Our university robotics lab teaches indoor navigation and needs a shared fleet of small robots that students program and add instruments to.
We want a four-wheel mecanum robot base that carries the electronics we already own.

1. Volume is 20 a year. This is a middle-priced product, and any special tooling must suit so small a lot.
2. It drives forwards and sideways and turns on the spot, on hard, level indoor floors. With full load and a nearly empty battery it still reaches 0.4 m/s on the level. It also climbs a 1 in 12 door ramp.
3. It carries 3 kg on a low, flat area at the front, at least 90 mm long and 120 mm wide, where instruments can be screwed down.
4. It is at most 400 mm long, 300 mm wide and 250 mm high, weighs no more than 3.5 kg unladen, and clears 25 mm under the body.
5. It carries our computer (85 x 56 mm, four M2.5 holes on 58 x 49 mm, 5.1 V at 5 A), our laser scanner (38.6 mm square, 33.5 mm high, three M2.5 ears) and our motion sensor on its 46 x 35 mm plug-in board.
6. The scanner sees all round, over a front load up to 90 mm tall.
7. It runs on our three-cell packs: 11.1 V, 4 Ah, 139 x 43 x 23 mm, 280 g, with an XT60 plug. One charge gives 1.5 hours of mixed lab use. Packs are changed without tools.
8. One hand switch cuts all power. The pack must not be run flat, a jammed wheel must not burn out its drive, and supply leads must not fit the wrong socket.
9. The robot measures each wheel's travel to 1 mm or finer.
10. Students can change a wheel or a single worn roller with hand tools.

## Design

**Loads first**

I start with the heaviest wheel. The 3 kg load sits at the front, so I place its centre 76 mm ahead of the middle of a 195 mm wheelbase. The front axle then takes (97.5 + 76)/195 = 89% of it, or 26 N. I estimate the robot at 2.9 kg. Spread evenly, that adds 14 N to the front axle, which makes about 40 N, or 20 N a wheel. There is no suspension, so on a bad patch of floor one front wheel may carry the whole 40 N. I work out the shaft and the roller pins at that load.

Driving needs little torque. The laden robot weighs 58 N. A 1 in 12 ramp takes 4.8 N, and I allow 5% rolling drag, 2.9 N. A quarter of 7.7 N at a 48.5 mm wheel radius is 0.09 N m.

**Drives that clear the floor**

A bought 12 V brushed gearmotor with a 90:1 spur gearbox and an encoder gives 0.25 N m rated and 110 rpm free. It stalls at 1.5 N m. At 9.8 V, where the battery cuts off, the free speed falls to about 90 rpm. Level running under load takes some 3% more, which leaves about 0.44 m/s. The driver limits each motor to 1.94 A, about 0.9 N m. The rollers push at 45 degrees, so a 20 N wheel with a friction of 0.6 slips at 20 x 0.6 x 0.71 x 0.0485 = 0.41 N m, and grip gives out before the drive does.

The output shaft lies 7 mm off the gearbox's centre. With the gearbox hung below the axle, its 36.8 mm case would sit 48.5 - 7 - 18.4 = 23 mm above the floor and fail the 25 mm clearance. I turn it upward, and its underside is at 37 mm. The lowest points are then the screw heads under the body, at 30.6 mm.

I consider giving each wheel its own bearing outside the wall. That means four more aligned housings on every robot. I hang the wheel on the gearbox shaft instead, with its middle plane 31.4 mm beyond the gearbox's boss. The same grip on a 40 N wheel pushes 17 N sideways at the floor, and where one roller hands over to the next the contact lies up to 11.4 mm further out. The 6 mm shaft then sees (40 x 42.8 + 17 x 48.5)/21.2 = 120 MPa in bending, and little more where its flat begins. As the shaft turns, this bending reverses, and the flat's end is a notch, so its fatigue life isn't shown. The bushes pay for this choice: a load over the nose wears the front pair first. The maker must give the shaft's steel and permitted side load; if either falls short, each wheel needs an outer bearing.

A brass coupling, 34 mm long, joins shaft and wheel. Two set screws hold it on the shaft's flat. Its 12 mm hexagon goes 12 mm into a socket in the wheel that narrows from 12.2 to 12.0 mm across flats, which takes up the play. One M4 screw clamps the wheel on. At 1 N m it pulls about 1,250 N, and over the coupling's end face that is under 15 MPa on the printed hub. Resin creeps, so the clamping that remains is to be tested.

**Rollers that hand over smoothly**

Each 97 mm wheel has nine rollers at 45 degrees, with their axes 39 mm from the axle. Neighbours hand over 20 degrees either side of a roller's middle. The contact is then 18 mm along a tread that runs to 19.5 mm, so there is no gap. The axle drops about 0.4 mm there, and I accept that ripple.

Rollers held in the middle would each be split in two, which doubles 36 treads to 72. I hold them at both ends. Each roller is a turned nylon core with a polyurethane (TPU) tread, running on a 3 mm stainless pin. With 40 N at mid-span the pin sees 40 x 44.2/4/2.65 = 167 MPa. Grip along the roller, 24 N at 9.5 mm radius, adds up to a quarter, and the long core spreads the load and lowers the sum. Even 210 MPa is under the 240 MPa or so at which stainless 303 yields. The pin slides into 3.2 mm holes because printed resin is a poor place for a press fit. An E-clip holds it.

At 720 rollers a year a small tread mould is justified. The wheel bodies are 40 of each hand, too few for two moulds with skewed lugs, so they are printed in tough resin. A grey printed cap covers the hub and keeps the screw's washer captive. Diagonal wheels share a hand, and seen from above the top rollers point at the robot's middle.

**One folded body**

Flat plates on spacers would need four separate motor brackets. A shell folded from 1.9 mm aluminium 5052 makes the side walls the motor mounts, and laser cutting needs no tooling of its own. It is 293 x 140 x 52 mm. Two motors end to end leave about 25 mm between their tails, so the width is well used. A folded bracket closes the middle from below and carries the driver board.

The flat front of the shell's top is about 102 x 132 mm, with tapped M3 and M4 holes. As an upper bound, 30 N at mid-span on only the 38 mm of sheet clear of the two windows gives 30 x 140/4/22.9 = 46 MPa. That is far below the yield of about 190 MPa.

**Two storeys and a clear view**

On one level, the load area, scanner, computer and power board take 102 + 50 + 56 + 54 = 262 mm of 272 mm. The battery plug alone overhangs its board by 11 mm. With the motion sensor's board and the other plugs, the body would grow by some 60 mm. That still fits 400 mm but needs more room to turn, so I add a deck with its top at 135 mm, standing on two columns and tied to a rear plate. The power board lies below it, in a 45 mm gap.

The scanner needs a further stand. Set straight on the deck, its beam would be at 161 mm and the computer's USB sockets reach 167 mm. On a 32 mm stand the beam's centre is at 193 mm and its lower edge near 189 mm. That is 104 mm above the load area, and the switch lever and cables stay below 175 mm.

The battery could lie between the front and rear motors, loaded from below, but the driver board needs that place and a change would mean turning the robot over. It goes in an upright pocket behind the rear plate, held by two foam strips. Two fingers push it up through holes in the floor. The deck, rear plate, scanner stand and switch holder are PETG prints, which suits 20 a year.

**Power and leads**

Current runs from the pack through a 15 A fuse, the toggle and a 9.8 V cut-off. Four motors at their limit draw 7.8 A and the computer's supply under 3 A, so the fuse holds. The boards' fuses, cut-off, converter and motor drivers aren't in the model yet. The power board's four leads use XT60, MR30, XT30 and VH plugs, so none fits another's socket. A resettable fuse in each motor's line, which holds 0.75 A, guards against a jam. The battery lead passes a 19 mm hole in the rear plate. The drive pair and the controller's USB lead drop through openings in the shell's top. The four motor plugs are alike and can be swapped, so directions are checked with the wheels lifted. They also feed the encoders, so the brief's rule on supply leads is missed here.

Single-pole plugs on the computer's header would let a sensor's 3.3 V or 5 V lead go on any pin. A small adapter board therefore sits on the header's first ten pins, held by one M2.5 screw through an 11 mm spacer. Its two keyed sockets differ in size, with contacts 1.0 mm apart for the motion sensor and 1.5 mm for the scanner. The motion sensor's lead starts at the sensor's own keyed socket, not at the breadboard.

Without a brake, a robot switched off on a ramp could roll and hit someone. Two relays on the driver board therefore join each motor's two wires whenever the power is off, and a turning motor then brakes itself. The controller lifts this brake only once it drives the motors. The coils are fed ahead of a diode, so rolling motors can't hold them in. On the ramp 4.8 N pulls, or 0.058 N m a wheel. A shorted motor drags with 1.5 N m at 110 rpm, so the laden robot creeps at 4.3 rpm, or about 0.02 m/s, at most.

**Assembly and service**

Clinch nuts go in first, then the power board, gearmotors and couplings, and the rear plate. The deck follows with scanner, computer, adapter board and switch already on it. The motion sensor's board is stuck on next, since it overlaps one deck screw's bore. The bracket with its driver board closes the underside, then the wheels go on, and the foam strips and pack come last. One screw frees a wheel. With its clip off, a pin can be drawn from the wheel's inner side and its roller changed.

**Check against the brief**

- Volume and cost: the processes suit 20 a year, if the tread mould's price does; not costed, which must be done before release.
- Motion: all three modes follow from the wheel hands. Speed is 0.44 m/s by calculation, and the ramp needs 0.09 of 0.25 N m. Both are to be tested, sideways running above all.
- Load: area met. The top sheet and pins hold by calculation; the shafts' fatigue is still to be worked out; the printed wheel lugs and the wear of the front bushes are to be tested.
- Size: met, 328 x 257 x 201 mm, plus about 5 mm where the battery lead loops out behind. Clearance: met, 30.6 mm. Mass: 2.9 kg estimated, to be weighed.
- Our electronics: met, each on its own holes or adhesive. The computer's converter is rated 8 A for the 5 A needed; its heat is to be tested.
- View: met, 104 mm over the load area.
- Running time: 44 Wh at an estimated 24.7 W, of which the brake relays take 0.7 W, is 1.8 hours, or just over 1.5 with 15% left in the pack; to be tested, as the average must stay under 25 W. With motors and computer working hard, at 46 W, it is just under one hour.
- Battery change without tools: met.
- Switch: met, it cuts every rail. Cut-off: 9.8 V is 3.27 V a cell, above the 3.0 V of a flat one, but its circuit is still to be drawn and tested. Supply plugs: met, on the power board and on the computer's adapter board; missed on the motor leads, which need four different plugs at the driver board and their other ends fixed to the motors. The jam fuse's timing is to be tested.
- Travel: resolution met, 11 pulses x 4 x 90 = 3,960 counts a turn, or 0.08 mm. The encoder sits on the motor, so the gears' play at each reversal is to be tested. Over 1.2 degrees at the wheel is more than 1 mm, and would call for an encoder there.
- Service: wheel met, with one hex key and fresh threadlocker. Roller to be tested: its clip sits in a 0.9 mm gap, and the pin stands out only 1 mm.

Some weak spots stay open. The toggle also cuts the computer, without a shutdown; the lab is to be asked whether students can shut it down first. The rear plate clears the rear wheels by only 1 mm, which worn bushes will eat into, so its cut-outs must grow.

A braked robot can still creep on a ramp, so it isn't to be parked there. If the lab needs that, a holding brake must be added. Before release, the harder stop at speed is to be tested with a tall load.

design.py (build123d, millimetres) builds the pieces and their assembly, and ends with product, the parts list, where each made piece names the folder of its shop programs. Its other words: bodies: what moves as one, the first standing still; joins: how the copies of a body hold; joints: a tree, each at 0 in the pose drawn; holds_by: the pair that keeps a setting, or hand, or load; couples: gears, screws, belts and cables; rolls: how it runs on the floor; cables: drawn only; order: each copy with the way it comes from, and how far; show: about six seconds of the product at work; along: threaded on before the wire is fixed; carries: the load of its use; yearly: how many are made in a year; spec: the ratings, loads, sizes and flows of such a product; drives: what moves each axis; tools: tool points with their payload; unit: two parts of one bought reducer or screw. Part 1 of 3:

FILE: design.py
"""A four-wheel mecanum indoor robot. +x points to the battery, -y to the robot's left."""
from functools import cache
from math import cos, radians, sin, sqrt, tan

from build123d import *


UP = (Align.CENTER, Align.CENTER, Align.MIN)
DOWN = (Align.CENTER, Align.CENTER, Align.MAX)
SIDES = (-1, 1)
CLEAR_M25, CLEAR_M3, CLEAR_M4 = 2.9, 3.4, 4.5
PITCH = {2.5: 0.45, 3: 0.5, 4: 0.7}
PINCH = 0.02  # what a plug is wider than its socket, on each side

# Axes
WHEELBASE, TRACK, WHEEL_R = 195, 212, 48.5
# name, x side, y side, hand, lean of the first roller from upright toward the rear
WHEELS = [("front left", -1, -1, 1, 179), ("rear right", 1, 1, 1, 20), ("front right", -1, 1, -1, 12), ("rear left", 1, -1, -1, -65)]

# Shell and bottom bracket
SHEET, BEND_R = 1.9, 1.9
BEND_OUT = BEND_R + SHEET
SHELL_FRONT, SHELL_REAR, SHELL_HALF, SHELL_TOP, SHELL_BOTTOM = -148, 145, 70, 85, 33
NOSE, NOSE_ANGLE = 16, 45
NOSE_SETBACK = BEND_OUT * tan(radians(NOSE_ANGLE / 2))
WALL_INSIDE = SHELL_HALF - SHEET
TOP_HALF, FLAP_HALF = SHELL_HALF - BEND_OUT, WALL_INSIDE - BEND_OUT
TOP_FRONT, TOP_REAR = SHELL_FRONT + NOSE + NOSE_SETBACK, SHELL_REAR - BEND_OUT
CORNER_RELIEF = 1
TAB_LENGTH, TAB_HEIGHT = 14, 13
NOSE_SCREW = (-140.5, 39)  # through the side wall, into an M3 thread of the tab
CLINCH_HOLE, COLUMN_HOLE = 4.2, 5.4  # self-clinching nuts M3 and M4
BRACKET_HALF, EAR_WIDTH, EAR_HEIGHT, COAT_ROOM = 31, 16, 15, 0.15
EAR_OUTSIDE = WALL_INSIDE - COAT_ROOM
BRACKET_SCREW_X, WALL_HOLE_Z = 23.5, (42, 58, 74)
BRACKET_SLOT = (112, CLEAR_M3)
REAR_SCREWS = [(s * 45, z) for s in SIDES for z in (61, 74)]
# Openings of the top: x, y, length along x, width, corner radius
TOP_OPENINGS = [*[(-76, s * 40, 64, 20, 10) for s in SIDES], *[(13, s * 41, 30, 14, 7) for s in SIDES],
                *[(66, s * 42, 68, 20, 5) for s in SIDES], (54, 0, 9, 56, 4.5), (-3, 0, 2, 56, 1), (13, 0, 2, 56, 1)]
# Accessory holes of the top: x, y, diameter
TOP_HOLES = [*[(x, s * 60, 4) for x in (-84, -68, -52) for s in SIDES], *[(x, y, 3.4) for x in (-29, -19) for y in (15, -34)],
             *[(-48, s * 24, 4) for s in SIDES], *[(-54, s * 20, 2.5) for s in SIDES], *[(-124, s * 28, 2.5) for s in SIDES]]
NOSE_HOLES = [(-128, s * y, 4) for y in (16, 24) for s in SIDES]
TOP_THREADS = [(x, s * y, d) for x, y, d in ((-122.5, 60, 4), (-128, 47, 4), (-84, 12, 3), (-38, 12, 3), (-10, 24, 4), (-6, 47, 4), (21, 24, 3), (30, 56, 4)) for s in SIDES]
FRONT_HOLES = [(0, 50, 9), *[(s * y, z, 3.4) for y in (16, 45) for z in (42, 58) for s in SIDES]]
VENT_X, VENT_WIDTH, VENT_Z, VENT_BAR_Z, VENT_BREAK = 11.7, 5, (38.5, 76.5), 57.5, 64

# Gearmotor: the 37 mm gearbox face, six M3 on a circle of 31, a 6 mm flatted shaft 7 off centre
GEARBOX_D, GEARBOX_L, SHAFT_OFFSET, FACE_CIRCLE = 36.8, 24, 7, 31
BOSS_D, BOSS_L, SHAFT_D, SHAFT_L, SHAFT_FLAT, FLAT_L = 12, 6.5, 6, 15.5, 5.4, 12
CAN_D, CAN_L, ENCODER_GAP, GEAR_RATIO = 33, 23, 1.4, 90
ENCODER_Z = -(GEARBOX_L + CAN_L + ENCODER_GAP)
FACE_HOLES = [(FACE_CIRCLE / 2 * cos(radians(a)), SHAFT_OFFSET + FACE_CIRCLE / 2 * sin(radians(a))) for a in range(0, 360, 60)]
BOSS_HOLE = 12.4

# Coupling: the shaft's tip stops on the flat bottom of its bore, which keeps it off the gearbox's boss
COUPLING_L, COUPLING_AF, COUPLING_D, COUPLING_ROUND, COUPLING_SEAT_D = 34, 12, 11.8, 19, 11.4
BOSS_GAP, COUPLING_CHAMFER, COUPLING_THREAD_L, TAP_DRILL_M4 = 1.4, 0.5, 12, 3.3
COUPLING_BORE, COUPLING_BORE_L = SHAFT_D + 0.02, SHAFT_L - BOSS_GAP
COUPLING_START = WALL_INSIDE + BOSS_L + BOSS_GAP - TRACK / 2  # from the wheel's middle plane
SET_SCREW_Z = (4.5, 10.5)

# Wheel: z is its axis, outward; the first roller lies on +x
ROLLERS, ROLLER_ANGLE, ROLLER_R = 9, 45, 9.5
ROLLER_CIRCLE = WHEEL_R - ROLLER_R
TREAD_HALF, TREAD_END_R = 19.5, 6.9
CORE_HALF, CORE_D, CORE_BORE, COLLAR_D, COLLAR_T, COLLAR_GROOVE_D = 21.5, 9, 3.2, 11, 0.75, 9.6
LUG_FACE, INNER_LUG_FACE, LUG_BACK, LUG_D, ROLLER_ROOM = 21.8, 22.4, 27, 7.4, 0.7
PIN_D, PIN_L, PIN_HOLE, PIN_CHAMFER, PIN_START, PIN_END_PLAY = 3, 53.5, 3.2, 0.3, -28, 0.2
CLIP_GROOVE_D, CLIP_GROOVE_W, CLIP_D, CLIP_T = 2.3, 0.65, 6, 0.6  # E-clip DIN 6799 2.3, between roller and inner lug
CLIP_Z = 0.1 - INNER_LUG_FACE
WHEEL_HALF, DRUM_R, CREST_R, VALLEY_R, VALLEY_Z = 22.5, 28.6, 32, 37.5, 20
LUG_FOOT, LUG_GABLE, LUG_BLEND = 12, 38, 1
LUG_PEAK, LUG_SHOULDER, LUG_HEEL = [(2.8, 1.8), (1.5, -3)], (-0.5, 7), (-0.5, -5.5, 26)  # corners of a lug, from its pin
WEB_T, HUB_BACK, HUB_D, SOCKET_TAPER = 3, 8, 20, 0.2  # the socket narrows to the coupling's hexagon at its floor
SOCKET_FLOOR = COUPLING_START + COUPLING_L
WASHER_SEAT, WASHER_D, WASHER_T, WASHER_PLAY = 6.8, 12, 1, 0.2  # large washer ISO 7093 M4
CENTRE_R, CENTRE_RIM_R, CENTRE_SEAT, CENTRE_TOP, CENTRE_PLAY = 26.5, 23, 8, 19.3, 0.3
SPOKES, SPOKE_W, SPOKE_FORK, SPOKE_SPREAD, CENTRE_HUB_D, CENTRE_BORE = 5, 1.8, 14, 19, 10.6, 7.5
BEAD_H, FORK_DEPTH = 0.6, 5
KEY_W = 4

# Deck, rear plate, lidar stand, switch pocket
DECK_FRONT, DECK_TOP, DECK_T = -28.5, 135, 5
DECK_UNDER = DECK_TOP - DECK_T
COLUMNS, COLUMN_D, COLUMN_BORE, COLUMN_FLOOR = [(32, s * 25.5) for s in SIDES], 18, 12, 2
SUNK_M3, SUNK_M4 = 6.72, 8.96
DECK_LUGS, DECK_LUG = [(s * 50, DECK_UNDER - 4.5) for s in SIDES], 10
PLATE_T, PLATE_HALF, PLATE_BOTTOM = 5, 88, 48.5
WHEEL_GAP, DRIVER_HOLE = 1, 7.5
CABLE_HOLE, CABLE_HOLE_D = (-74, 110), 19
POCKET_REAR, POCKET_TOP, POCKET_WALL, POCKET_HALF, LEAD_SLOT = 180, 98, 4.5, 71, 12
PLATE_BACK = SHELL_REAR + PLATE_T
BATTERY, POCKET_LEAD_IN = (23, 139, 43), 1
PACK_X, PACK_Z = POCKET_REAR - POCKET_WALL - BATTERY[0] / 2, PLATE_BOTTOM + POCKET_WALL
FINGER_HOLES, FINGER_HOLE_D = [((PLATE_BACK + POCKET_REAR - POCKET_WALL) / 2, s * 30) for s in SIDES], 20
PAD_W, PAD_T, PAD_L, PAD_RAMP, PAD_RECESS = 8, 6, 32, 14, 2
PADS = [(s * 58, PACK_Z + 8) for s in SIDES]
STAND_X, STAND_SIZE, POST_PITCH, POST_D, POST_H = -3.5, (50, 52, 2), 34, 6, 30
STAND_TOP = DECK_TOP + POST_H + STAND_SIZE[2]
POSTS = [(STAND_X + a * POST_PITCH / 2, b * POST_PITCH / 2) for a in SIDES for b in SIDES]
SWITCH_AT, SWITCH_BODY, SWITCH_THROW = (64, -78.7, 127), (28, 15, 17), 28
HOLDER_SIZE, HOLDER_FLOOR, HOLDER_SHIFT, HOLDER_PLAY = (37, 26, 15), 2, 0.7, 0.2

# Lidar: the LD19's case and its three M2.5 ears
LIDAR_X, LIDAR_SIDE, LIDAR_BASE_H, LIDAR_CAP_D, LIDAR_H, EAR_T = 1, 38.6, 21.5, 35.3, 33.5, 3
LIDAR_EARS = [(-23.4, 0), (8.5, -23.4), (8.5, 23.4)]

# Computer: the Raspberry Pi's 85 x 56 board with M2.5 holes on 58 x 49, from its corner at the power inlet
PCB_T, PIN_PITCH = 1.6, 2.54
PI_SIZE, PI_CORNER, PI_STANDOFF = (85, 56), (78.5, 62.5), 14
PI_HOLES = [(x, y) for x in (3.5, 61.5) for y in (3.5, 52.5)]
PI_POSTS = [(PI_CORNER[0] + y, PI_CORNER[1] - x) for x, y in PI_HOLES]
PI_MOUTH, PI_LAN_Y, PI_USB_Y, PI_INLET_X, PI_HEADER = 87, 10.2, (29.1, 47), 11.2, (32.5, 52.5)
SINK_UNDER, SINK_T, BLOWER_AT, BLOWER_SIDE, BLOWER_H = 4, 1.5, (42.5, 32.5), 30, 8
PUSH_PINS, FAN_SOCKET = [(3.5, 9.5), (61.5, 46.5)], (67.5, 51)
BREADBOARD_AT, BREADBOARD = (44, 4.5), (46, 35, 9)
IMU_AT, IMU_ROWS, IMU_LIFT = (-1.5 * PIN_PITCH, -2 * PIN_PITCH), 7 * PIN_PITCH, 2.5
# Adapter board on the header's first ten pins, in the computer's frame; its two sockets open toward -y
ADAPTER_SIZE, ADAPTER_AT, ADAPTER_LIFT, ADAPTER_HOLE, HEADER_H = (26, 7.5), (13.5, 52.75), 11, PI_HOLES[1], 2.5
LIDAR_OUTLET_X, IMU_OUTLET_X = 11, 20

# Circuit boards; socket places are x, y and the way their mouth is turned from -y
BOARD_LIFT, BOARD_HOLE, BOARD_CORNER = 8, 3.2, 3
DRIVER_SIZE, DRIVER_HOLES = (70, 110), [(a * 22, b * 50) for a in SIDES for b in SIDES]
DRIVER_Z = SHELL_BOTTOM + SHEET + BOARD_LIFT
MOTOR_SOCKETS = [(sx * 29.5, sy * 30, sx * 90) for _, sx, sy, _, _ in WHEELS]
DRIVER_INLET, PICO_X = (-22, 0, -90), 9
BRAKE_RELAYS, RELAY_SIZE = [(0, s * 30, 0) for s in SIDES], (29, 12.7, 15.7)
POWER_AT, POWER_SIZE, POWER_HOLES = (100, 12), (80, 54), [(a * 36, y) for a in SIDES for y in (-23, 15)]
POWER_Z = SHELL_TOP + BOARD_LIFT
POWER_POSTS = [(POWER_AT[0] + x, POWER_AT[1] + y) for x, y in POWER_HOLES]
# Each lead of the power board has a plug that fits no other socket there: XT60, MR30, XT30 and VH
BATTERY_SOCKET, SWITCH_SOCKET, DRIVES_SOCKET, SUPPLY_SOCKET = (-20, -14, 0), (0, -14, 0), (20, -14, 0), (-25, 16, 0)
# Pins of the XT60, MR30, XT30, XH and VH sockets: x, y, hole
XT60_PINS = [*[(s * 3.6, 0, 2.7) for s in SIDES], *[(s * 6.75, -6, 0.6) for s in SIDES]]
MR30_PINS = [*[(k * 3.5, 0, 1.9) for k in (-1, 1, 0)], *[(s * 6.5, -10, 1) for s in SIDES]]
XT30_PINS = [*[(s * 2.5, 0, 1.9) for s in SIDES], *[(s * 5.5, -10, 1) for s in SIDES]]
XH_PINS = [((k - 2.5) * 2.5, 0, 0.95) for k in range(6)]
VH_PINS = [(s * 1.98, 0, 1.7) for s in SIDES]
RELAY_PINS = [(x, s * 3.75, 1.3) for x in (-12.5, 2.5, 7.5, 12.5) for s in SIDES]  # coil, then two changeover contacts


def polar(r, angle, z=0):
    return Vector(r * cos(radians(angle)), r * sin(radians(angle)), z)


def frame(origin, z_dir, x_dir=None):
    return Plane(origin=origin, x_dir=x_dir, z_dir=z_dir).location


def rod(d, z0, z1, at=(0, 0)):
    return Solid.make_cylinder(d / 2, z1 - z0, Plane((*at, z0)))


def brick(x0, x1, y0, y1, z0, z1):
    return Solid.make_box(x1 - x0, y1 - y0, z1 - z0, Plane((x0, y0, z0)))


def opening(length, width, r):
    """A slot or a window with round corners."""
    with BuildSketch() as window:
        if 2 * r < min(length, width):
            RectangleRounded(length, width, r)
        else:
            SlotOverall(max(length, width), min(length, width), rotation=0 if length > width else 90)
    return window.sketch


def folded(points):
    """The section of a folded sheet whose outside runs through the points, turning right at each."""
    points = [Vector(*p) for p in points]
    normals = [(b - a).normalized().cross(Vector(0, 0, 1)) for a, b in zip(points, points[1:])]
    shifts = [normals[0], *((m + n) / (1 + m.dot(n)) for m, n in zip(normals, normals[1:])), normals[-1]]
    inside = [p + s * SHEET for p, s in zip(points, shifts)]
    with BuildSketch() as section:
        with BuildLine():
            FilletPolyline(*points, radius=BEND_OUT)
            FilletPolyline(*inside, radius=BEND_R)
            Line(points[0], inside[0])
            Line(points[-1], inside[-1])
        make_face()
    return section.sketch


# ---------------------------------------------------------------- chassis

def top_cutouts():
    """What the laser cuts in the shell's top, in x and y."""
    windows = [Pos(x, y) * opening(*size) for x, y, *size in TOP_OPENINGS]
    with BuildSketch() as cut:
        add(windows)
        for x, y, d in [*TOP_HOLES, *[(*p, CLEAR_M3) for p in POWER_POSTS]]:
            with Locations((x, y)):
                Circle(d / 2)
    return cut.sketch


def side_vent():
    """The H-shaped vent of a side wall, in x and z."""
    low, high = VENT_Z
    with BuildSketch() as vent:
        for x, z0, z1 in ((VENT_X, low, high), (-VENT_X, low, VENT_BAR_Z + VENT_WIDTH / 2), (-VENT_X, VENT_BREAK, high)):
            with Locations((x, (z0 + z1) / 2)):
                RectangleRounded(VENT_WIDTH, z1 - z0, 2)
        with Locations((0, VENT_BAR_Z)):
            Rectangle(2 * VENT_X, VENT_WIDTH)
        fillet([v for v in vent.vertices() if abs(abs(v.X) - VENT_X + VENT_WIDTH / 2) < 0.01 and abs(abs(v.Y - VENT_BAR_Z) - VENT_WIDTH / 2) < 0.01], 3)
    return vent.sketch


def side_wall():
    """A side wall below its bend, in x and z."""
    top, shoulder = SHELL_TOP - BEND_OUT, SHELL_TOP - BEND_OUT - CORNER_RELIEF
    slope_end = SHELL_TOP - NOSE
    x0, x1 = TOP_FRONT + CORNER_RELIEF, TOP_REAR - CORNER_RELIEF
    with BuildSketch() as wall:
        Polygon((SHELL_FRONT, SHELL_BOTTOM), (SHELL_REAR, SHELL_BOTTOM), (SHELL_REAR, shoulder), (x1, shoulder), (x1, top), (x0, top), (x0, shoulder),
                (SHELL_FRONT + shoulder - slope_end, shoulder), (SHELL_FRONT, slope_end), align=None)
        fillet(wall.vertices().group_by(Axis.Y)[0], 2)
        add(side_vent(), mode=Mode.SUBTRACT)
        with Locations(*[(s * BRACKET_SCREW_X, z) for s in SIDES for z in WALL_HOLE_Z[1:]]):
            Circle(2, mode=Mode.SUBTRACT)
        with Locations(NOSE_SCREW, *[(s * BRACKET_SCREW_X, WALL_HOLE_Z[0]) for s in SIDES]):
            Circle(CLEAR_M3 / 2, mode=Mode.SUBTRACT)
        with Locations(*[(s * WHEELBASE / 2, WHEEL_R) for s in SIDES]):  # motor seats
            Circle(BOSS_HOLE / 2, mode=Mode.SUBTRACT)
            with Locations(*FACE_HOLES):
                Circle(CLEAR_M3 / 2, mode=Mode.SUBTRACT)
    return wall.sketch


def make_shell():
    spine = folded([(SHELL_FRONT, SHELL_BOTTOM), (SHELL_FRONT, SHELL_TOP - NOSE), (SHELL_FRONT + NOSE, SHELL_TOP), (SHELL_REAR, SHELL_TOP), (SHELL_REAR, SHELL_BOTTOM)])
    shoulder = SHELL_TOP - BEND_OUT - CORNER_RELIEF
    arch = folded([(-SHELL_HALF, shoulder), (-SHELL_HALF, SHELL_TOP), (SHELL_HALF, SHELL_TOP), (SHELL_HALF, shoulder)])
    tip = SHELL_FRONT + TAB_LENGTH
    tabs = folded([(tip, -WALL_INSIDE), (SHELL_FRONT, -WALL_INSIDE), (SHELL_FRONT, WALL_INSIDE), (tip, WALL_INSIDE)])
    wall, cutouts = side_wall(), top_cutouts()
    with BuildPart() as shell:
        extrude(Plane.XZ * spine, FLAP_HALF, both=True)
        extrude(Plane.YZ.offset(TOP_FRONT + CORNER_RELIEF) * arch, TOP_REAR - TOP_FRONT - 2 * CORNER_RELIEF, dir=(1, 0, 0))
        extrude(Plane.XY.offset(SHELL_BOTTOM) * tabs, TAB_HEIGHT, dir=(0, 0, 1))
        for s in SIDES:
            extrude(Plane.XZ.offset(-s * WALL_INSIDE) * wall, SHEET, dir=(0, s, 0))
        extrude(Plane.XY.offset(SHELL_TOP) * cutouts, SHEET, dir=(0, 0, -1), mode=Mode.SUBTRACT)
        add([rod(d, SHELL_TOP - SHEET, SHELL_TOP, (x, y)) for x, y, d in NOSE_HOLES + TOP_THREADS], mode=Mode.SUBTRACT)
        add([rod(COLUMN_HOLE, SHELL_TOP - SHEET, SHELL_TOP, p) for p in COLUMNS], mode=Mode.SUBTRACT)
        add([frame((SHELL_FRONT, y, z), (1, 0, 0)) * rod(d, 0, SHEET) for y, z, d in FRONT_HOLES], mode=Mode.SUBTRACT)
        add([frame((SHELL_REAR, y, z), (-1, 0, 0)) * rod(CLINCH_HOLE, 0, SHEET) for y, z in REAR_SCREWS], mode=Mode.SUBTRACT)
        add([frame((NOSE_SCREW[0], s * WALL_INSIDE, NOSE_SCREW[1]), (0, -s, 0)) * rod(3, 0, SHEET) for s in SIDES], mode=Mode.SUBTRACT)
    return shell.part


def bracket_cutouts():
    """The notches between the ears, and the two long slots."""
    with BuildSketch() as cut:
        with Locations(*[(0, s * (FLAP_HALF - 2 * CORNER_RELIEF + EAR_HEIGHT)) for s in SIDES]):
            RectangleRounded(2 * (BRACKET_HALF - EAR_WIDTH), 2 * EAR_HEIGHT, 1.5)
        with Locations(*[(x, 0) for x, y in DRIVER_HOLES if y > 0]):
            SlotOverall(*BRACKET_SLOT, rotation=90)
    return cut.sketch


def make_bottom_bracket():
    cutouts = bracket_cutouts()
    channel = folded([(EAR_OUTSIDE, EAR_HEIGHT), (EAR_OUTSIDE, 0), (-EAR_OUTSIDE, 0), (-EAR_OUTSIDE, EAR_HEIGHT)])
    with BuildPart() as bracket:
        extrude(Plane.YZ * channel, BRACKET_HALF, both=True)
        extrude(cutouts, EAR_HEIGHT, mode=Mode.SUBTRACT)
        fillet(bracket.edges().filter_by(Axis.Y).group_by(Axis.Z)[-1], 2)
        with BuildSketch(Plane.XZ):
            with Locations(*[(s * BRACKET_SCREW_X, WALL_HOLE_Z[0] - SHELL_BOTTOM) for s in SIDES]):
                Circle(CLINCH_HOLE / 2)
        extrude(amount=EAR_OUTSIDE, both=True, mode=Mode.SUBTRACT)
    return bracket.part


# ---------------------------------------------------------------- gearmotor: z along the shaft, from the gearbox face

MOTOR_AXIS = (0, SHAFT_OFFSET)


def make_gearbox():
    """Case, bushes and three compound gears on their pins, at their pitch circles."""
    with BuildPart() as box:
        add(rod(GEARBOX_D, -GEARBOX_L, 0, MOTOR_AXIS))
        Cylinder(BOSS_D / 2, BOSS_L, align=UP)
        chamfer(box.edges().group_by(Axis.Z)[-1], 1)
        add(rod(GEARBOX_D - 3, 3 - GEARBOX_L, -4.5, MOTOR_AXIS), mode=Mode.SUBTRACT)
        for k, (wheel_d, pinion_d) in enumerate(((13.4, 4.2), (13.8, 4.2), (13.8, 5.4))):
            pin = Vector(MOTOR_AXIS) + polar(9.2, 60 * (k + 1))
            z = 4 - GEARBOX_L + 3.5 * k
            add([rod(2, -GEARBOX_L, 0, (pin.X, pin.Y)), rod(wheel_d, z, z + 2.5, (pin.X, pin.Y)), rod(pinion_d, z, z + 6.5, (pin.X, pin.Y))])
        add([rod(SHAFT_D + 0.06, 1 - GEARBOX_L, BOSS_L), rod(5.5, -GEARBOX_L, 3 - GEARBOX_L, MOTOR_AXIS)], mode=Mode.SUBTRACT)
        add([rod(3, -4, 0, p) for p in FACE_HOLES], mode=Mode.SUBTRACT)
    return box.part


def make_output_shaft():
    tip = BOSS_L + SHAFT_L
    with BuildPart() as shaft:
        add(rod(SHAFT_D, 1.1 - GEARBOX_L, tip))
        chamfer(shaft.edges().group_by(Axis.Z)[-1], 0.4)
        add([rod(17.4, -9.3, -4.6), rod(8.4, 3.1 - GEARBOX_L, 7 - GEARBOX_L)])
        add(brick(SHAFT_FLAT - SHAFT_D / 2, SHAFT_D, -SHAFT_D, SHAFT_D, tip - FLAT_L, tip), mode=Mode.SUBTRACT)
    return shaft.part


def make_motor_can():
    """Drawn can with two magnets and a bush at each end; z = 0 is its front."""
    with BuildPart() as can:
        Cylinder(CAN_D / 2, CAN_L, align=DOWN)
        fillet(can.edges().group_by(Axis.Z)[0], 0.8)
        add(rod(CAN_D - 2, 2 - CAN_L, -2), mode=Mode.SUBTRACT)
        with BuildSketch(Plane.XY.offset(-3)):
            Circle(CAN_D / 2 - 0.5)
            Circle(11.5, mode=Mode.SUBTRACT)
            Rectangle(CAN_D, 9, mode=Mode.SUBTRACT)
        extrude(amount=-13)
        Cylinder(1.03, CAN_L, align=DOWN, mode=Mode.SUBTRACT)
    return can.part


def make_motor_rotor():
    """Shaft, pinion, three-pole armature, commutator and the encoder's magnet disc."""
    disc = -(CAN_L + ENCODER_GAP + PCB_T + 2.2)
    with BuildPart() as rotor:
        with BuildSketch(Plane.XY.offset(-4)):
            Circle(11)
            with PolarLocations(9, 3):
                SlotOverall(9, 4, mode=Mode.SUBTRACT)
        extrude(amount=-11)
        add([rod(2, disc - 3.5, 6.5), rod(4.6, 3.5, 6.7), rod(6, 2.1 - CAN_L, -15), rod(14, disc - 3, disc)])
    return rotor.part


def make_encoder_board():
    """Two Hall sensors and a six-pole PH socket toward +x, on the motor's two tabs; z = 0 faces the motor."""
    with BuildPart() as board:
        Cylinder(15, PCB_T, align=DOWN)
        Cylinder(3, PCB_T, align=DOWN, mode=Mode.SUBTRACT)
        add([brick(-1.5, 1.5, s * 12 - 0.4, s * 12 + 0.4, -PCB_T - 1, ENCODER_GAP) for s in SIDES])
        with Locations(*[Pos(polar(8.6, a, -PCB_T)) * Rot(0, 0, a) for a in (135, 225)]):
            Box(1.6, 4, 5, align=DOWN)
        add(brick(8, 15, -7, 7, -PCB_T - 4.8, -PCB_T))
        add(brick(10, 15, -6.3, 6.3, -PCB_T - 4.1, -PCB_T - 0.7), mode=Mode.SUBTRACT)
    return board.part


def make_encoder_plug():
    with BuildPart() as plug:
        add([brick(10, 15, -6.3 - PINCH, 6.3 + PINCH, -PCB_T - 4.1, -PCB_T - 0.7), brick(15, 17, -6.9, 6.9, -PCB_T - 4.6, -PCB_T - 0.3)])
    return plug.part


def make_coupling():
    with BuildPart() as coupling:
        with BuildSketch():
            RegularPolygon(COUPLING_AF / 2, 6, major_radius=False)
        extrude(amount=COUPLING_L)
        c, r, corner, seat, bore = COUPLING_CHAMFER, COUPLING_D / 2, COUPLING_AF / sqrt(3) + 0.1, COUPLING_SEAT_D / 2, COUPLING_BORE / 2
        with BuildSketch(Plane.XZ):
            Polygon((bore + c, 0), (r - c, 0), (r, c), (r, COUPLING_ROUND), (corner, COUPLING_ROUND + corner - r), (corner, COUPLING_L - corner + seat), (seat, COUPLING_L),
                    (0, COUPLING_L), (0, COUPLING_BORE_L), (bore, COUPLING_BORE_L), (bore, c), align=None)
        revolve(axis=Axis.Z, mode=Mode.INTERSECT)
        add([rod(TAP_DRILL_M4, COUPLING_BORE_L, COUPLING_L), rod(4, COUPLING_L - COUPLING_THREAD_L, COUPLING_L)], mode=Mode.SUBTRACT)
        add([frame((0, 0, z), (1, 0, 0)) * rod(3, 0, COUPLING_D) for z in SET_SCREW_Z], mode=Mode.SUBTRACT)
    return coupling.part


# ---------------------------------------------------------------- wheel

def roller_place(hand, k):
    """Roller k in the wheel: x outward along the radius, z along its pin toward the wheel's outer side."""
    return Rot(0, 0, k * 360 / ROLLERS) * Pos(ROLLER_CIRCLE, 0, 0) * Rot(-hand * ROLLER_ANGLE, 0, 0)


def barrel(grow, inner, outer):
    with BuildSketch(Plane.XZ) as outline:
        with BuildLine():
            arc = ThreePointArc((TREAD_END_R + grow, -TREAD_HALF), (ROLLER_R + grow, 0), (TREAD_END_R + grow, TREAD_HALF))
            ends = [(TREAD_END_R + grow, outer), (0, outer), (0, -inner), (TREAD_END_R + grow, -inner)]
            Polyline(*([arc @ 1, *ends, arc @ 0] if outer > TREAD_HALF else ends))
        make_face()
    return outline.sketch


def facets(corners, ridge):
    """A faceted block, blended along its ridge."""
    with BuildPart() as block:
        ConvexPolyhedron(corners)
        fillet([block.edges().sort_by_distance((a + b) / 2)[0] for a, b in zip(ridge, ridge[1:])], LUG_BLEND)
    return block.part


@cache
def wheel_blank():
    """A left wheel's drum and its two rows of faceted lugs, with room for the rollers."""
    seat, step = roller_place(1, 0), 360 / ROLLERS
    tip = lambda *corner: (seat * Pos(*corner)).position
    crest = lambda angle: polar(CREST_R - 0.5, angle, WHEEL_HALF - 0.1)
    shoulder = [tip(*LUG_SHOULDER, LUG_BACK - 0.5), tip(*LUG_SHOULDER, LUG_FACE + 0.1), crest(LUG_GABLE), polar(DRUM_R - 1, LUG_GABLE - 3, 12)]
    valley = lambda angle: [crest(angle), polar(VALLEY_R, angle, VALLEY_Z), polar(VALLEY_R - 1, angle, VALLEY_Z - 2), polar(DRUM_R - 1, angle, VALLEY_Z - 3)]
    peak_face, peak_back = ([tip(*corner, along) for corner in LUG_PEAK] for along in (LUG_FACE + 0.1, LUG_BACK + 0.2))
    lug = facets([*peak_face, *peak_back, tip(*LUG_HEEL), *shoulder, *valley(LUG_FOOT)], [shoulder[0], *peak_back, tip(*LUG_HEEL)])
    flank = facets([*shoulder, *valley(LUG_FOOT + step)], [shoulder[0], valley(LUG_FOOT + step)[1]])
    with BuildPart() as tooth:
        add([lug, flank])
    with BuildPart() as boss:
        add(rod(LUG_D, LUG_FACE - 0.5, LUG_BACK))
        fillet(boss.edges().group_by(Axis.Z)[-1], 1)
    with BuildPart() as room:
        revolve(barrel(ROLLER_ROOM, INNER_LUG_FACE, LUG_FACE), Axis.Z)
    rows = [Rot(0, 0, k * step) * Rot(flip, 0, 0) for k in range(ROLLERS) for flip in (0, 180)]
    recess = CENTRE_R + CENTRE_PLAY
    with BuildPart() as wheel:
        with BuildSketch(Plane.XZ):
            Polygon((0, 0), (DRUM_R, 0), (DRUM_R, 15), (CREST_R + 0.7, VALLEY_Z), (CREST_R + 0.7, WHEEL_HALF - 0.5), (CREST_R, WHEEL_HALF), (0, WHEEL_HALF), align=None)
            mirror(about=Plane.XZ)
        revolve(axis=Axis.Z)
        add([row * tooth.part for row in rows])
        add([row * seat * boss.part for row in rows])
        add([roller_place(1, k) * room.part for k in range(ROLLERS)], mode=Mode.SUBTRACT)
        with BuildSketch(Plane.XZ):
            dish = [(recess, CENTRE_TOP - 0.3), (recess + 0.6, CENTRE_TOP - 0.3), (CREST_R - 0.3, WHEEL_HALF), (CREST_R - 0.3, WHEEL_HALF + 1), (0, WHEEL_HALF + 1)]
            Polygon((0, CENTRE_SEAT), (HUB_D / 2 - 1, CENTRE_SEAT), (HUB_D / 2, WEB_T), (recess - 1.5, WEB_T), (recess - 1.5, CENTRE_SEAT), (recess, CENTRE_SEAT), *dish, align=None)
            Polygon(*[(r, -z) for r, z in dish[::-1]], (recess, 0), (HUB_D / 2 + 2, 0), (HUB_D / 2, -2), (HUB_D / 2, -HUB_BACK), (0, -HUB_BACK), align=None)
        revolve(axis=Axis.Z, mode=Mode.SUBTRACT)
        with PolarLocations(HUB_D / 2 - 1, 6, start_angle=30):  # ribs
            Box(recess + 1.5 - HUB_D / 2, 1.6, HUB_BACK - 2, align=(Align.MIN, Align.CENTER, Align.MAX))
        add(brick(CENTRE_RIM_R + 1, recess + 0.5, -KEY_W / 2, KEY_W / 2, WEB_T, CENTRE_SEAT + 2))  # key for the centre
        for z, play in ((-HUB_BACK, SOCKET_TAPER + 1.2), (0.6 - HUB_BACK, SOCKET_TAPER), (SOCKET_FLOOR, 0)):
            with BuildSketch(Plane.XY.offset(z)):
                RegularPolygon((COUPLING_AF + play) / 2, 6, major_radius=False)
        loft(ruled=True, mode=Mode.SUBTRACT)
        add([rod(CLEAR_M4, SOCKET_FLOOR, CENTRE_SEAT), rod(WASHER_D + 2 * WASHER_PLAY, WASHER_SEAT, CENTRE_SEAT)], mode=Mode.SUBTRACT)
    return wheel.part


def make_wheel_body(hand):
    """Each pin slides through its inner lug and stops in the outer one. Both holes have play and a lead-in, so that no lug is under strain."""
    with BuildPart() as way_in:
        r, c, end = PIN_HOLE / 2, PIN_CHAMFER, PIN_START + PIN_L + PIN_END_PLAY
        with BuildSketch(Plane.XZ):
            Polygon((0, PIN_START - 1), (r + c, PIN_START - 1), (r + c, -LUG_BACK), (r, c - LUG_BACK), (r, LUG_FACE - 2 * c), (r + 2 * c, LUG_FACE - c), (r, LUG_FACE + c), (r, end), (0, end), align=None)
        revolve(axis=Axis.Z)
    with BuildPart() as wheel:
        add(wheel_blank() if hand > 0 else wheel_blank().mirror(Plane.XZ))
        add([roller_place(hand, k) * way_in.part for k in range(ROLLERS)], mode=Mode.SUBTRACT)
    return wheel.part


def make_left_wheel_body():
    return make_wheel_body(1)


def make_right_wheel_body():
    return make_wheel_body(-1)


def spoke_outline(width):
    """One forked spoke along +x."""
    with BuildSketch() as spoke:
        with Locations((SPOKE_FORK / 2 + 0.5, 0)):
            Rectangle(SPOKE_FORK + 1, width + 3.2)
        for s in SIDES:
            root, end = Vector(SPOKE_FORK - 0.5, s * 1.7), polar(CENTRE_R - 1, s * SPOKE_SPREAD)
            with Locations((root + end) / 2):
                Rectangle((end - root).length, width, rotation=Vector(1, 0).get_signed_angle(end - root, Vector(0, 0, 1)))
    return spoke.sketch


def make_wheel_centre():
    """A cap of five forked spokes, dished toward the hub, with a floor in each fork and a bead round each window; z = 0 is its seat. The wheel's screw passes through it."""
    height, hub_top = CENTRE_TOP - CENTRE_SEAT, CENTRE_TOP - CENTRE_SEAT - 1.5
    rim, bead_r = height - BEAD_H, CENTRE_RIM_R + SPOKE_W
    spoke = spoke_outline(SPOKE_W)
    with BuildSketch() as fork:
        Polygon((SPOKE_FORK - 0.5, 0), *[polar(CENTRE_R - 1, a) for a in (-SPOKE_SPREAD, 0, SPOKE_SPREAD)], align=None)
    with BuildPart() as centre:
        with BuildSketch():
            Circle(bead_r)
            Circle(CENTRE_RIM_R, mode=Mode.SUBTRACT)
            with PolarLocations(0, SPOKES):
                Polygon((SPOKE_FORK - 0.5, 0), *[polar(CENTRE_R + 1, s * (SPOKE_SPREAD + 1)) for s in SIDES], align=None, mode=Mode.SUBTRACT)
                add(spoke)
            Circle(bead_r, mode=Mode.INTERSECT)
        extrude(amount=height)
        with BuildSketch():
            with PolarLocations(0, SPOKES):
                add(fork.sketch)
        extrude(amount=height - FORK_DEPTH)
        with BuildSketch(Plane.XZ):
            Polygon((0, hub_top - 1.5), (CENTRE_HUB_D / 2, hub_top - 1.5), (SPOKE_FORK, height), (0, height), align=None)
        revolve(axis=Axis.Z, mode=Mode.SUBTRACT)
        with BuildSketch(Plane.XY.offset(hub_top - 2.2)):
            with PolarLocations((CENTRE_HUB_D / 2 + SPOKE_FORK) / 2, SPOKES):
                SlotOverall(7, 1.4)
        extrude(amount=height, mode=Mode.SUBTRACT)
        with BuildSketch(Plane.XZ):
            Polygon((CENTRE_RIM_R - 1, 0), (CENTRE_R - 0.5, 0), (CENTRE_R, 0.5), (CENTRE_R, rim - 0.5), (CENTRE_R - 0.5, rim), (CENTRE_RIM_R + 0.5, rim), (CENTRE_RIM_R - 0.3, height - 1.5),
                    (CENTRE_RIM_R - 0.3, height - 3.5), (CENTRE_RIM_R - 1, height - 4.5), align=None)
            Polygon((0, 0), (CENTRE_HUB_D / 2 + 1, 0), (CENTRE_HUB_D / 2, hub_top - 0.4), (CENTRE_HUB_D / 2 - 0.4, hub_top), (0, hub_top), align=None)
        revolve(axis=Axis.Z)
        add(rod(CENTRE_BORE, 0, height), mode=Mode.SUBTRACT)
        add(brick(CENTRE_RIM_R + 0.7, CENTRE_R + 1, -KEY_W / 2 - 0.2, KEY_W / 2 + 0.2, 0, 2.4), mode=Mode.SUBTRACT)  # keyway
    return centre.part


def make_roller_core():
    """A spool; the outer one of each pair of collars takes the thrust."""
    with BuildPart() as core:
        with BuildSketch(Plane.XZ):
            Polygon((CORE_BORE / 2, 0), (CORE_D / 2, 0), (CORE_D / 2, TREAD_HALF), (COLLAR_D / 2, TREAD_HALF), (COLLAR_D / 2, TREAD_HALF + COLLAR_T), (COLLAR_GROOVE_D / 2, TREAD_HALF + COLLAR_T),
                    (COLLAR_GROOVE_D / 2, CORE_HALF - COLLAR_T), (COLLAR_D / 2, CORE_HALF - COLLAR_T), (COLLAR_D / 2, CORE_HALF), (CORE_BORE / 2 + 0.3, CORE_HALF), (CORE_BORE / 2, CORE_HALF - 0.3), align=None)
            mirror(about=Plane.XZ)
        revolve(axis=Axis.Z)
    return core.part


def make_roller_tread():
    with BuildPart() as tread:
        revolve(barrel(0, TREAD_HALF, TREAD_HALF), Axis.Z)
        fillet([e for e in tread.edges() if abs(abs(e.center().Z) - TREAD_HALF) < 0.01], 0.6)
        Cylinder(CORE_D / 2, 2 * TREAD_HALF, mode=Mode.SUBTRACT)
    return tread.part


def make_roller_pin():
    """Greased. The end at z = 0 stands out of the inner lug, and draws the pin once its clip is off."""
    groove = CLIP_Z - PIN_START
    with BuildPart() as pin:
        Cylinder(PIN_D / 2, PIN_L, align=UP)
        chamfer(pin.edges().filter_by(GeomType.CIRCLE), PIN_CHAMFER)
        with BuildSketch(Plane.XY.offset(groove)):
            Circle(PIN_D)
            Circle(CLIP_GROOVE_D / 2, mode=Mode.SUBTRACT)
        extrude(amount=CLIP_GROOVE_W, mode=Mode.SUBTRACT)
    return pin.part


# ---------------------------------------------------------------- printed superstructure, in the robot's own frame

def make_deck():
    with BuildPart() as deck:
        add(brick(DECK_FRONT, SHELL_REAR, -SHELL_HALF, SHELL_HALF, DECK_UNDER, DECK_TOP))
        add([rod(COLUMN_D, SHELL_TOP, DECK_UNDER, p) for p in COLUMNS])
        fillet([e for e in deck.edges().filter_by(GeomType.CIRCLE) if abs(e.center().Z - DECK_UNDER) < 0.01], 2)
        add([brick(SHELL_REAR - DECK_LUG, SHELL_REAR, y - DECK_LUG / 2, y + DECK_LUG / 2, z - DECK_LUG / 2, DECK_UNDER) for y, z in DECK_LUGS])
        seat, funnel = SHELL_TOP + COLUMN_FLOOR, (COLUMN_BORE - CLEAR_M4) / 2
        for p in COLUMNS:  # each bore ends in the countersink of its screw
            add([rod(COLUMN_BORE, seat + funnel, DECK_TOP, p), Solid.make_cone(CLEAR_M4 / 2, COLUMN_BORE / 2, funnel, Plane((*p, seat))), rod(CLEAR_M4, SHELL_TOP, seat, p)], mode=Mode.SUBTRACT)
        add([frame((SHELL_REAR, y, z), (-1, 0, 0)) * rod(4, 0, 7) for y, z in DECK_LUGS], mode=Mode.SUBTRACT)
        add([rod(CLEAR_M3, DECK_UNDER, DECK_TOP, p) for p in POSTS] + [rod(CLEAR_M25, DECK_UNDER, DECK_TOP, p) for p in PI_POSTS], mode=Mode.SUBTRACT)
    return deck.part


def make_rear_plate():
    """The rear plate with the battery's pocket, whose left end is slotted for the leads. Two fingers push the pack up through the holes in its floor."""
    with BuildPart() as plate:
        add([brick(SHELL_REAR, PLATE_BACK, -PLATE_HALF, PLATE_HALF, PLATE_BOTTOM, DECK_TOP), brick(PLATE_BACK, POCKET_REAR, -PLATE_HALF, PLATE_HALF, PLATE_BOTTOM, POCKET_TOP)])
        add(brick(PLATE_BACK, POCKET_REAR - POCKET_WALL, -POCKET_HALF, POCKET_HALF, PACK_Z, POCKET_TOP), mode=Mode.SUBTRACT)
        rim = plate.edges().filter_by_position(Axis.Z, POCKET_TOP, POCKET_TOP)
        chamfer([e for e in rim if abs(e.center().X - POCKET_REAR + POCKET_WALL) < 0.01], POCKET_LEAD_IN)
        add([rod(FINGER_HOLE_D, PLATE_BOTTOM, PACK_Z, p) for p in FINGER_HOLES], mode=Mode.SUBTRACT)
        add([brick(PLATE_BACK - PAD_RECESS, PLATE_BACK, y - PAD_W / 2 - 0.2, y + PAD_W / 2 + 0.2, z - 0.2, z + PAD_L + 0.2) for y, z in PADS], mode=Mode.SUBTRACT)
        add(brick(PLATE_BACK, PLATE_BACK + LEAD_SLOT, -PLATE_HALF, 0, PACK_Z, POCKET_TOP), mode=Mode.SUBTRACT)
        add(frame((SHELL_REAR, *CABLE_HOLE), (1, 0, 0)) * rod(CABLE_HOLE_D, 0, PLATE_T), mode=Mode.SUBTRACT)
        add([frame((POCKET_REAR, y, z), (-1, 0, 0)) * rod(DRIVER_HOLE, 0, POCKET_WALL) for y, z in REAR_SCREWS], mode=Mode.SUBTRACT)  # driver holes
        for s in SIDES:  # the lower corners keep clear of the rear wheels
            add(frame((WHEELBASE / 2, s * TRACK / 2, WHEEL_R), (0, -s, 0)) * rod(2 * (WHEEL_R + WHEEL_GAP), 0, WHEEL_HALF + 2 * WHEEL_GAP), mode=Mode.SUBTRACT)
        for y, z in REAR_SCREWS + DECK_LUGS:
            place = frame((PLATE_BACK, y, z), (-1, 0, 0))
            add([place * rod(CLEAR_M3, 0, PLATE_T), place * Solid.make_cone(SUNK_M3 / 2, 1.5, SUNK_M3 / 2 - 1.5)], mode=Mode.SUBTRACT)
    return plate.part


def make_lidar_stand():
    length, width, thick = STAND_SIZE
    with BuildPart() as stand:
        with Locations((STAND_X, 0, STAND_TOP)):
            Box(length, width, thick, align=DOWN)
        add([rod(POST_D, DECK_TOP, DECK_TOP + POST_H, p) for p in POSTS])
        fillet([e for e in stand.edges().filter_by(GeomType.CIRCLE) if e.center().Z > DECK_TOP + 1], 0.8)
        add([rod(2.3, DECK_TOP, DECK_TOP + 10, p) for p in POSTS], mode=Mode.SUBTRACT)
        add([rod(CLEAR_M25, STAND_TOP - thick, STAND_TOP, (LIDAR_X + x, y)) for x, y in LIDAR_EARS], mode=Mode.SUBTRACT)
    return stand.part


def make_switch_pocket():
    """Its groove takes the deck's edge; z = 0 is the switch's seat."""
    length, width, height = HOLDER_SIZE
    under, top, edge = DECK_UNDER - SWITCH_AT[2], DECK_TOP - SWITCH_AT[2], -SHELL_HALF - SWITCH_AT[1]
    with BuildPart() as pocket:
        with Locations((0, HOLDER_SHIFT, -HOLDER_FLOOR)):
            Box(length, width, height, align=UP)
        Box(SWITCH_BODY[0] + 2 * HOLDER_PLAY, SWITCH_BODY[1] + 2 * HOLDER_PLAY, height, align=UP, mode=Mode.SUBTRACT)
        Box(SWITCH_BODY[0] - 3, SWITCH_BODY[1] - 4, HOLDER_FLOOR, align=DOWN, mode=Mode.SUBTRACT)  # window for the terminals
        add(brick(-length, length, edge, width, under - HOLDER_PLAY, top + HOLDER_PLAY), mode=Mode.SUBTRACT)
        add(brick(-length, 2.5 - length / 2, -7.5, 5.5, under + 0.5, top - 0.5), mode=Mode.SUBTRACT)
        add(brick(-length, length, -width, HOLDER_SHIFT - width / 2 + 0.3, height / 2 - HOLDER_FLOOR - 0.2, height / 2 - HOLDER_FLOOR + 0.2), mode=Mode.SUBTRACT)  # seam
    return pocket.part


# ---------------------------------------------------------------- toggle switch, 15 A with an M12 neck

NECK_D, NECK_H, LEVER_PIVOT, LEVER_L = 12, 12, 25, 21
FRAME_T, NUT_H, LEGEND_T, LEGEND_WASHER_T = 0.8, 2.2, 0.8, 0.5


def switch_skirt():
    """The frame's rim round the body: a leg at each corner, a notch in each long side."""
    length, width, height = SWITCH_BODY
    with BuildPart() as skirt:
        with BuildSketch(Plane.XY.offset(height - FRAME_T)):
            RectangleRounded(length, width, 1)
            Rectangle(length - 2 * FRAME_T, width - 2 * FRAME_T, mode=Mode.SUBTRACT)
        extrude(amount=-5)
        with Locations((0, 0, height - 2.2)):
            Box(length - 11, width, height, align=DOWN, mode=Mode.SUBTRACT)
            Box(length, width - 7, height, align=DOWN, mode=Mode.SUBTRACT)
            Box(5, width, 2, mode=Mode.SUBTRACT)
    return skirt.part


def make_switch_body():
    length, width, height = SWITCH_BODY
    skirt = switch_skirt()
    with BuildPart() as body:
        Box(length, width, height - FRAME_T, align=UP)
        fillet(body.edges().filter_by(Axis.Z), 1)
        add(skirt, mode=Mode.SUBTRACT)
        add([brick(s * 9 - 0.5, s * 9 + 0.5, -3.5, 3.5, -7, 0) for s in SIDES])
    return body.part


def make_switch_frame():
    length, width, height = SWITCH_BODY
    skirt = switch_skirt()
    with BuildPart() as cap:
        with Locations((0, 0, height)):
            Box(length, width, FRAME_T, align=DOWN)
        fillet(cap.edges().filter_by(Axis.Z), 1)
        chamfer(cap.edges().group_by(Axis.Z)[-1], 0.6)
        add(skirt)
        add(rod(NECK_D, height, height + NECK_H))
        chamfer(cap.edges().group_by(Axis.Z)[-1], 0.7)
        with Locations((0, 0, LEVER_PIVOT)):
            Sphere(3.85, mode=Mode.SUBTRACT)
        for s in SIDES:
            add(Pos(0, 0, LEVER_PIVOT) * Rot(0, s * SWITCH_THROW / 2, 0) * rod(4.5, 0, 10), mode=Mode.SUBTRACT)
        with BuildSketch(Plane.XZ):
            Polygon((0, LEVER_PIVOT), *[Vector(0, LEVER_PIVOT) + polar(10, 90 + s * SWITCH_THROW / 2) for s in SIDES], align=None)
        extrude(amount=2.25, both=True, mode=Mode.SUBTRACT)
        add(rod(8, height + NECK_H - 1.2, height + NECK_H), mode=Mode.SUBTRACT)
    return cap.part


def make_switch_lever():
    with BuildPart() as lever:
        Sphere(3.8)
        add([rod(4.4, 0, 5), Solid.make_cone(2.2, 2.7, LEVER_L - 7, Plane((0, 0, 5)))])
        with Locations((0, 0, LEVER_L - 2)):
            Cylinder(2.7, 2, align=UP)
        fillet(lever.edges().group_by(Axis.Z)[-1], 1.9)
    return lever.part


def make_switch_nut():
    with BuildPart() as nut:
        with BuildSketch():
            RegularPolygon(7.5, 6, major_radius=False)
            Circle(NECK_D / 2, mode=Mode.SUBTRACT)
        extrude(amount=NUT_H)
        add(Solid.make_cone(7.5 + 2 * NUT_H, 7.5, NUT_H), mode=Mode.INTERSECT)
    return nut.part


def make_switch_plate():
    """The legend plate, with a tab for each position, and the washer on it."""
    with BuildPart() as plate:
        with BuildSketch():
            Rectangle(32, 12)
            Circle(15.5, mode=Mode.INTERSECT)
            Circle(10)
        extrude(amount=LEGEND_T)
        add(rod(18, 0, LEGEND_T + LEGEND_WASHER_T))
        Hole(NECK_D / 2 + 0.1)
    return plate.part


# ---------------------------------------------------------------- lidar

LIDAR_WELL = 9


def make_lidar_base():
    with BuildPart() as base:
        with BuildSketch():
            RectangleRounded(LIDAR_SIDE, LIDAR_SIDE, 4.5)
        extrude(amount=LIDAR_BASE_H)
        fillet(base.edges().group_by(Axis.Z)[-1], 0.8)
        with BuildSketch(Plane.XY.offset(LIDAR_BASE_H - 4)):
            Rectangle(LIDAR_SIDE + 2, LIDAR_SIDE + 2)
            RectangleRounded(LIDAR_SIDE - 0.6, LIDAR_SIDE - 0.6, 4.2, mode=Mode.SUBTRACT)
        extrude(amount=0.4, mode=Mode.SUBTRACT)
        with BuildSketch():
            for x, y in LIDAR_EARS:
                inward = Vector(-1 if x > 0 else 1, 0) if y == 0 else Vector(0, -y).normalized()
                with Locations(Vector(x, y) + inward * 3):
                    SlotCenterToCenter(6, 7, rotation=0 if y == 0 else 90)
            with Locations(*LIDAR_EARS):
                Circle(1.35, mode=Mode.SUBTRACT)
        extrude(amount=EAR_T)
        with Locations((0, 0, LIDAR_BASE_H)), GridLocations(30, 30, 2, 2):
            Cylinder(1.7, 1.5, align=DOWN, mode=Mode.SUBTRACT)
        add(rod(LIDAR_CAP_D - 2.4, LIDAR_WELL - 5, LIDAR_BASE_H), mode=Mode.SUBTRACT)  # inside
        add([rod(18, 0, LIDAR_WELL), rod(8, 0, LIDAR_WELL + 8)])  # stator and bearing post
        add(brick(-13, -6, LIDAR_SIDE / 2 - 1.5, LIDAR_SIDE, 1, 4), mode=Mode.SUBTRACT)  # four-pole socket
    return base.part


def make_lidar_cap():
    height = LIDAR_H - LIDAR_BASE_H
    with BuildPart() as cap:
        Cylinder(LIDAR_CAP_D / 2, height, align=UP)
        fillet(cap.edges().group_by(Axis.Z)[-1], 0.7)
        Cylinder(LIDAR_CAP_D / 2 - 1.2, height - 1.2, align=UP, mode=Mode.SUBTRACT)
    return cap.part


def make_lidar_rotor():
    """Magnet bell, turntable, and the barrels of laser and receiver."""
    table = LIDAR_WELL + 8.1
    with BuildPart() as rotor:
        add([rod(24, LIDAR_WELL - 4, table), rod(31, table, table + 2.5), brick(-10, 6, -10, 10, table, LIDAR_H - 2.2)])
        add([rod(18.6, LIDAR_WELL - 4, LIDAR_WELL + 0.1), rod(8.06, 0, table)], mode=Mode.SUBTRACT)
        add([frame((6, y, LIDAR_H - 7), (1, 0, 0)) * rod(d, 0, 6) for y, d in ((-5, 6), (4, 9))])
    return rotor.part


def make_lidar_plug():
    with BuildPart() as plug:
        add(brick(-13 - PINCH, -6 + PINCH, LIDAR_SIDE / 2 - 1.5, LIDAR_SIDE / 2 + 3, 1, 4))
    return plug.part

# ---------------------------------------------------------------- computer, in its board's frame

def make_computer_board():
    with BuildPart() as board:
        with BuildSketch():
            RectangleRounded(*PI_SIZE, 3, align=(Align.MIN, Align.MIN))
            with Locations(*PI_HOLES):
                Circle(1.35, mode=Mode.SUBTRACT)
            with Locations(*PUSH_PINS):
                Circle(1.5, mode=Mode.SUBTRACT)
        extrude(amount=PCB_T)
        for x, y, *size in ((33, 23, 17, 17, SINK_UNDER - PCB_T), (33, 39, 14.5, 10, 1), (58, 33, 12, 12, 1), (13, 15, 6, 6, 1), (13, 41, 11, 13, 1.8), (*FAN_SOCKET, 3, 6, 4.5)):
            with Locations((x, y, PCB_T)):
                Box(*size, align=UP)
        add(brick(2, 14, 22, 34, -1.4, 0))  # card slot
        add(brick(2, 13, 22.5, 33.5, -1, -0.2), mode=Mode.SUBTRACT)
    return board.part


def make_memory_card():
    with BuildPart() as card:
        add(brick(-2, 13, 22.5 - PINCH, 33.5 + PINCH, -1, -0.2))
    return card.part


def make_network_socket():
    """Sockets stand on z = 0 with their mouths at x = 0, toward +x."""
    with BuildPart() as socket:
        add(brick(-20, 0, -8, 8, 0, 13.5))
        fillet(socket.edges().filter_by(Axis.X).group_by(Axis.Z)[-1], 0.5)
        with BuildSketch(Plane.XZ):  # the shield's flaps
            Polygon((-15.5, 12.9), (-13.5, 10.5), (-10.5, 10.5), (-8.5, 12.9), align=None)
        extrude(amount=8.2, both=True)
        add([brick(-14, 0, -6, 6, 3.5, 11.5), brick(-14, 0, -3, 3, 1.2, 3.5)], mode=Mode.SUBTRACT)
        add([brick(-0.3, 0, s * 5.2 - 1.4, s * 5.2 + 1.4, 1.2, 3) for s in SIDES], mode=Mode.SUBTRACT)  # lamps
    return socket.part


USB_LEVELS = (4, 12.3)


def make_usb_socket():
    with BuildPart() as socket:
        add([brick(-17, 0, -6.7, 6.7, 0, 15.6), brick(-0.5, 0, -7.3, 7.3, 0.8, 16.1)])
        for z in USB_LEVELS:
            add(brick(-9, 0, -6.1, 6.1, z - 2.3, z + 2.3), mode=Mode.SUBTRACT)
            add(brick(-9, -0.7, -5.4, 5.4, z, z + 1.7))
        add([brick(-8, -2, s * 3 - 1, s * 3 + 1, 15.3, 15.6) for s in SIDES], mode=Mode.SUBTRACT)  # the shell's springs
    return socket.part


def make_small_socket():
    """USB-C and micro-HDMI shells."""
    with BuildPart() as socket:
        with BuildSketch(Plane.YZ):
            with Locations((0, 1.6)):
                RectangleRounded(8.9, 3.2, 1.2)
        extrude(amount=-7.3)
        with BuildSketch(Plane.YZ):
            with Locations((0, 1.6)):
                RectangleRounded(8.2, 2.4, 1)
        extrude(amount=-6, mode=Mode.SUBTRACT)
    return socket.part


def make_ribbon_socket():
    with BuildPart() as socket:
        Box(2.8, 15, 3.8, align=UP)
        add(brick(-0.3, 0.3, -6, 6, 1.5, 4), mode=Mode.SUBTRACT)
    return socket.part


def make_service_socket():
    """For the clock's cell and the debug port."""
    with BuildPart() as socket:
        Box(4, 2.9, 4.2, align=UP)
        add(brick(-1.4, 1.4, -0.9, 0.9, 1.5, 4.2), mode=Mode.SUBTRACT)
    return socket.part


def header_pin(number):
    """Where a pin of the 40-pole header stands."""
    return PI_HEADER[0] + ((number - 1) // 2 - 9.5) * PIN_PITCH, PI_HEADER[1] + (0.5 - number % 2) * PIN_PITCH


def make_pin_header():
    with BuildPart() as header:
        with Locations((*PI_HEADER, 0)):
            Box(20 * PIN_PITCH, 2 * PIN_PITCH, 2.5, align=UP)
        with Locations(*[header_pin(n) for n in range(1, 41)]):
            Box(0.64, 0.64, 8.5, align=UP)
    return header.part


def make_heat_sink():
    with BuildPart() as sink:
        with BuildSketch():
            Polygon((0.5, 6.6), (29, 6.6), (44, 17.5), (58, 17.5), (58, 42), (64.4, 42), (64.4, 49.4), (0.5, 49.4), align=None)
            with Locations(*PUSH_PINS):
                Circle(1.5, mode=Mode.SUBTRACT)
        extrude(amount=SINK_T)
        with Locations((16.5, 27.8, 0)), GridLocations(4.4, 5.3, 5, 8):
            Box(1.4, 4.1, 9, align=UP)
    return sink.part


def make_push_pin():
    with BuildPart() as pin:
        add([rod(3, -1, SINK_UNDER + SINK_T), rod(4, -1.5, 0), rod(3.6, SINK_UNDER + SINK_T, 11), rod(5, 11, 12.5)])
    return pin.part


def make_blower_case():
    with BuildPart() as case:
        with BuildSketch():
            RectangleRounded(BLOWER_SIDE, BLOWER_SIDE, 2)
        extrude(amount=BLOWER_H)
        with BuildSketch(Plane.XY.offset(BLOWER_H - 0.6)):  # the lid's seam and its four clips
            Rectangle(BLOWER_SIDE, BLOWER_SIDE)
            RectangleRounded(BLOWER_SIDE - 0.5, BLOWER_SIDE - 0.5, 1.75, mode=Mode.SUBTRACT)
        extrude(amount=-0.3, mode=Mode.SUBTRACT)
        with Locations((0, 0, BLOWER_H)), GridLocations(18, BLOWER_SIDE, 2, 2):
            Box(3.4, 0.6, 5, align=DOWN)
        with Locations((0, 0, BLOWER_H - 1.5)), GridLocations(18, BLOWER_SIDE + 0.4, 2, 2):
            Box(1.6, 0.4, 2.6, align=DOWN, mode=Mode.SUBTRACT)
        add([rod(25, 0.8, BLOWER_H - 0.6), rod(22, 1, BLOWER_H), brick(-BLOWER_SIDE, 0, -11, 11, 0.8, BLOWER_H - 0.6)], mode=Mode.SUBTRACT)
        add(rod(4, 0, 5.9))
        add([rod(3.4, BLOWER_H, BLOWER_H + 0.9, (a * 12, b * 12)) for a, b in ((1, 1), (1, -1), (-1, 1))])
    return case.part


def make_fan_rotor():
    with BuildPart() as fan:
        add(rod(15, 1.2, BLOWER_H - 0.2))
        with Locations((0, 0, 1.2)), PolarLocations(9.2, 17):
            Box(5.4, 0.5, 5.8, align=UP, rotation=(0, 0, 30))
        add(rod(4.06, 0, 6), mode=Mode.SUBTRACT)
    return fan.part


# ---------------------------------------------------------------- IMU

def make_breadboard():
    length, width, height = BREADBOARD
    with BuildPart() as board:
        Box(length, width, height, align=UP)
        fillet(board.edges().filter_by(Axis.Z), 1)
        with Locations(*[(0, s * 3.5 * PIN_PITCH, height) for s in SIDES]), GridLocations(PIN_PITCH, PIN_PITCH, 17, 5):
            Box(0.9, 0.9, 6, align=DOWN, mode=Mode.SUBTRACT)
        add([brick(-length, length, -1, 1, height - 2, height), brick(-2, 2, -width, 1.5 - width / 2, 0, 5.5)], mode=Mode.SUBTRACT)
    return board.part
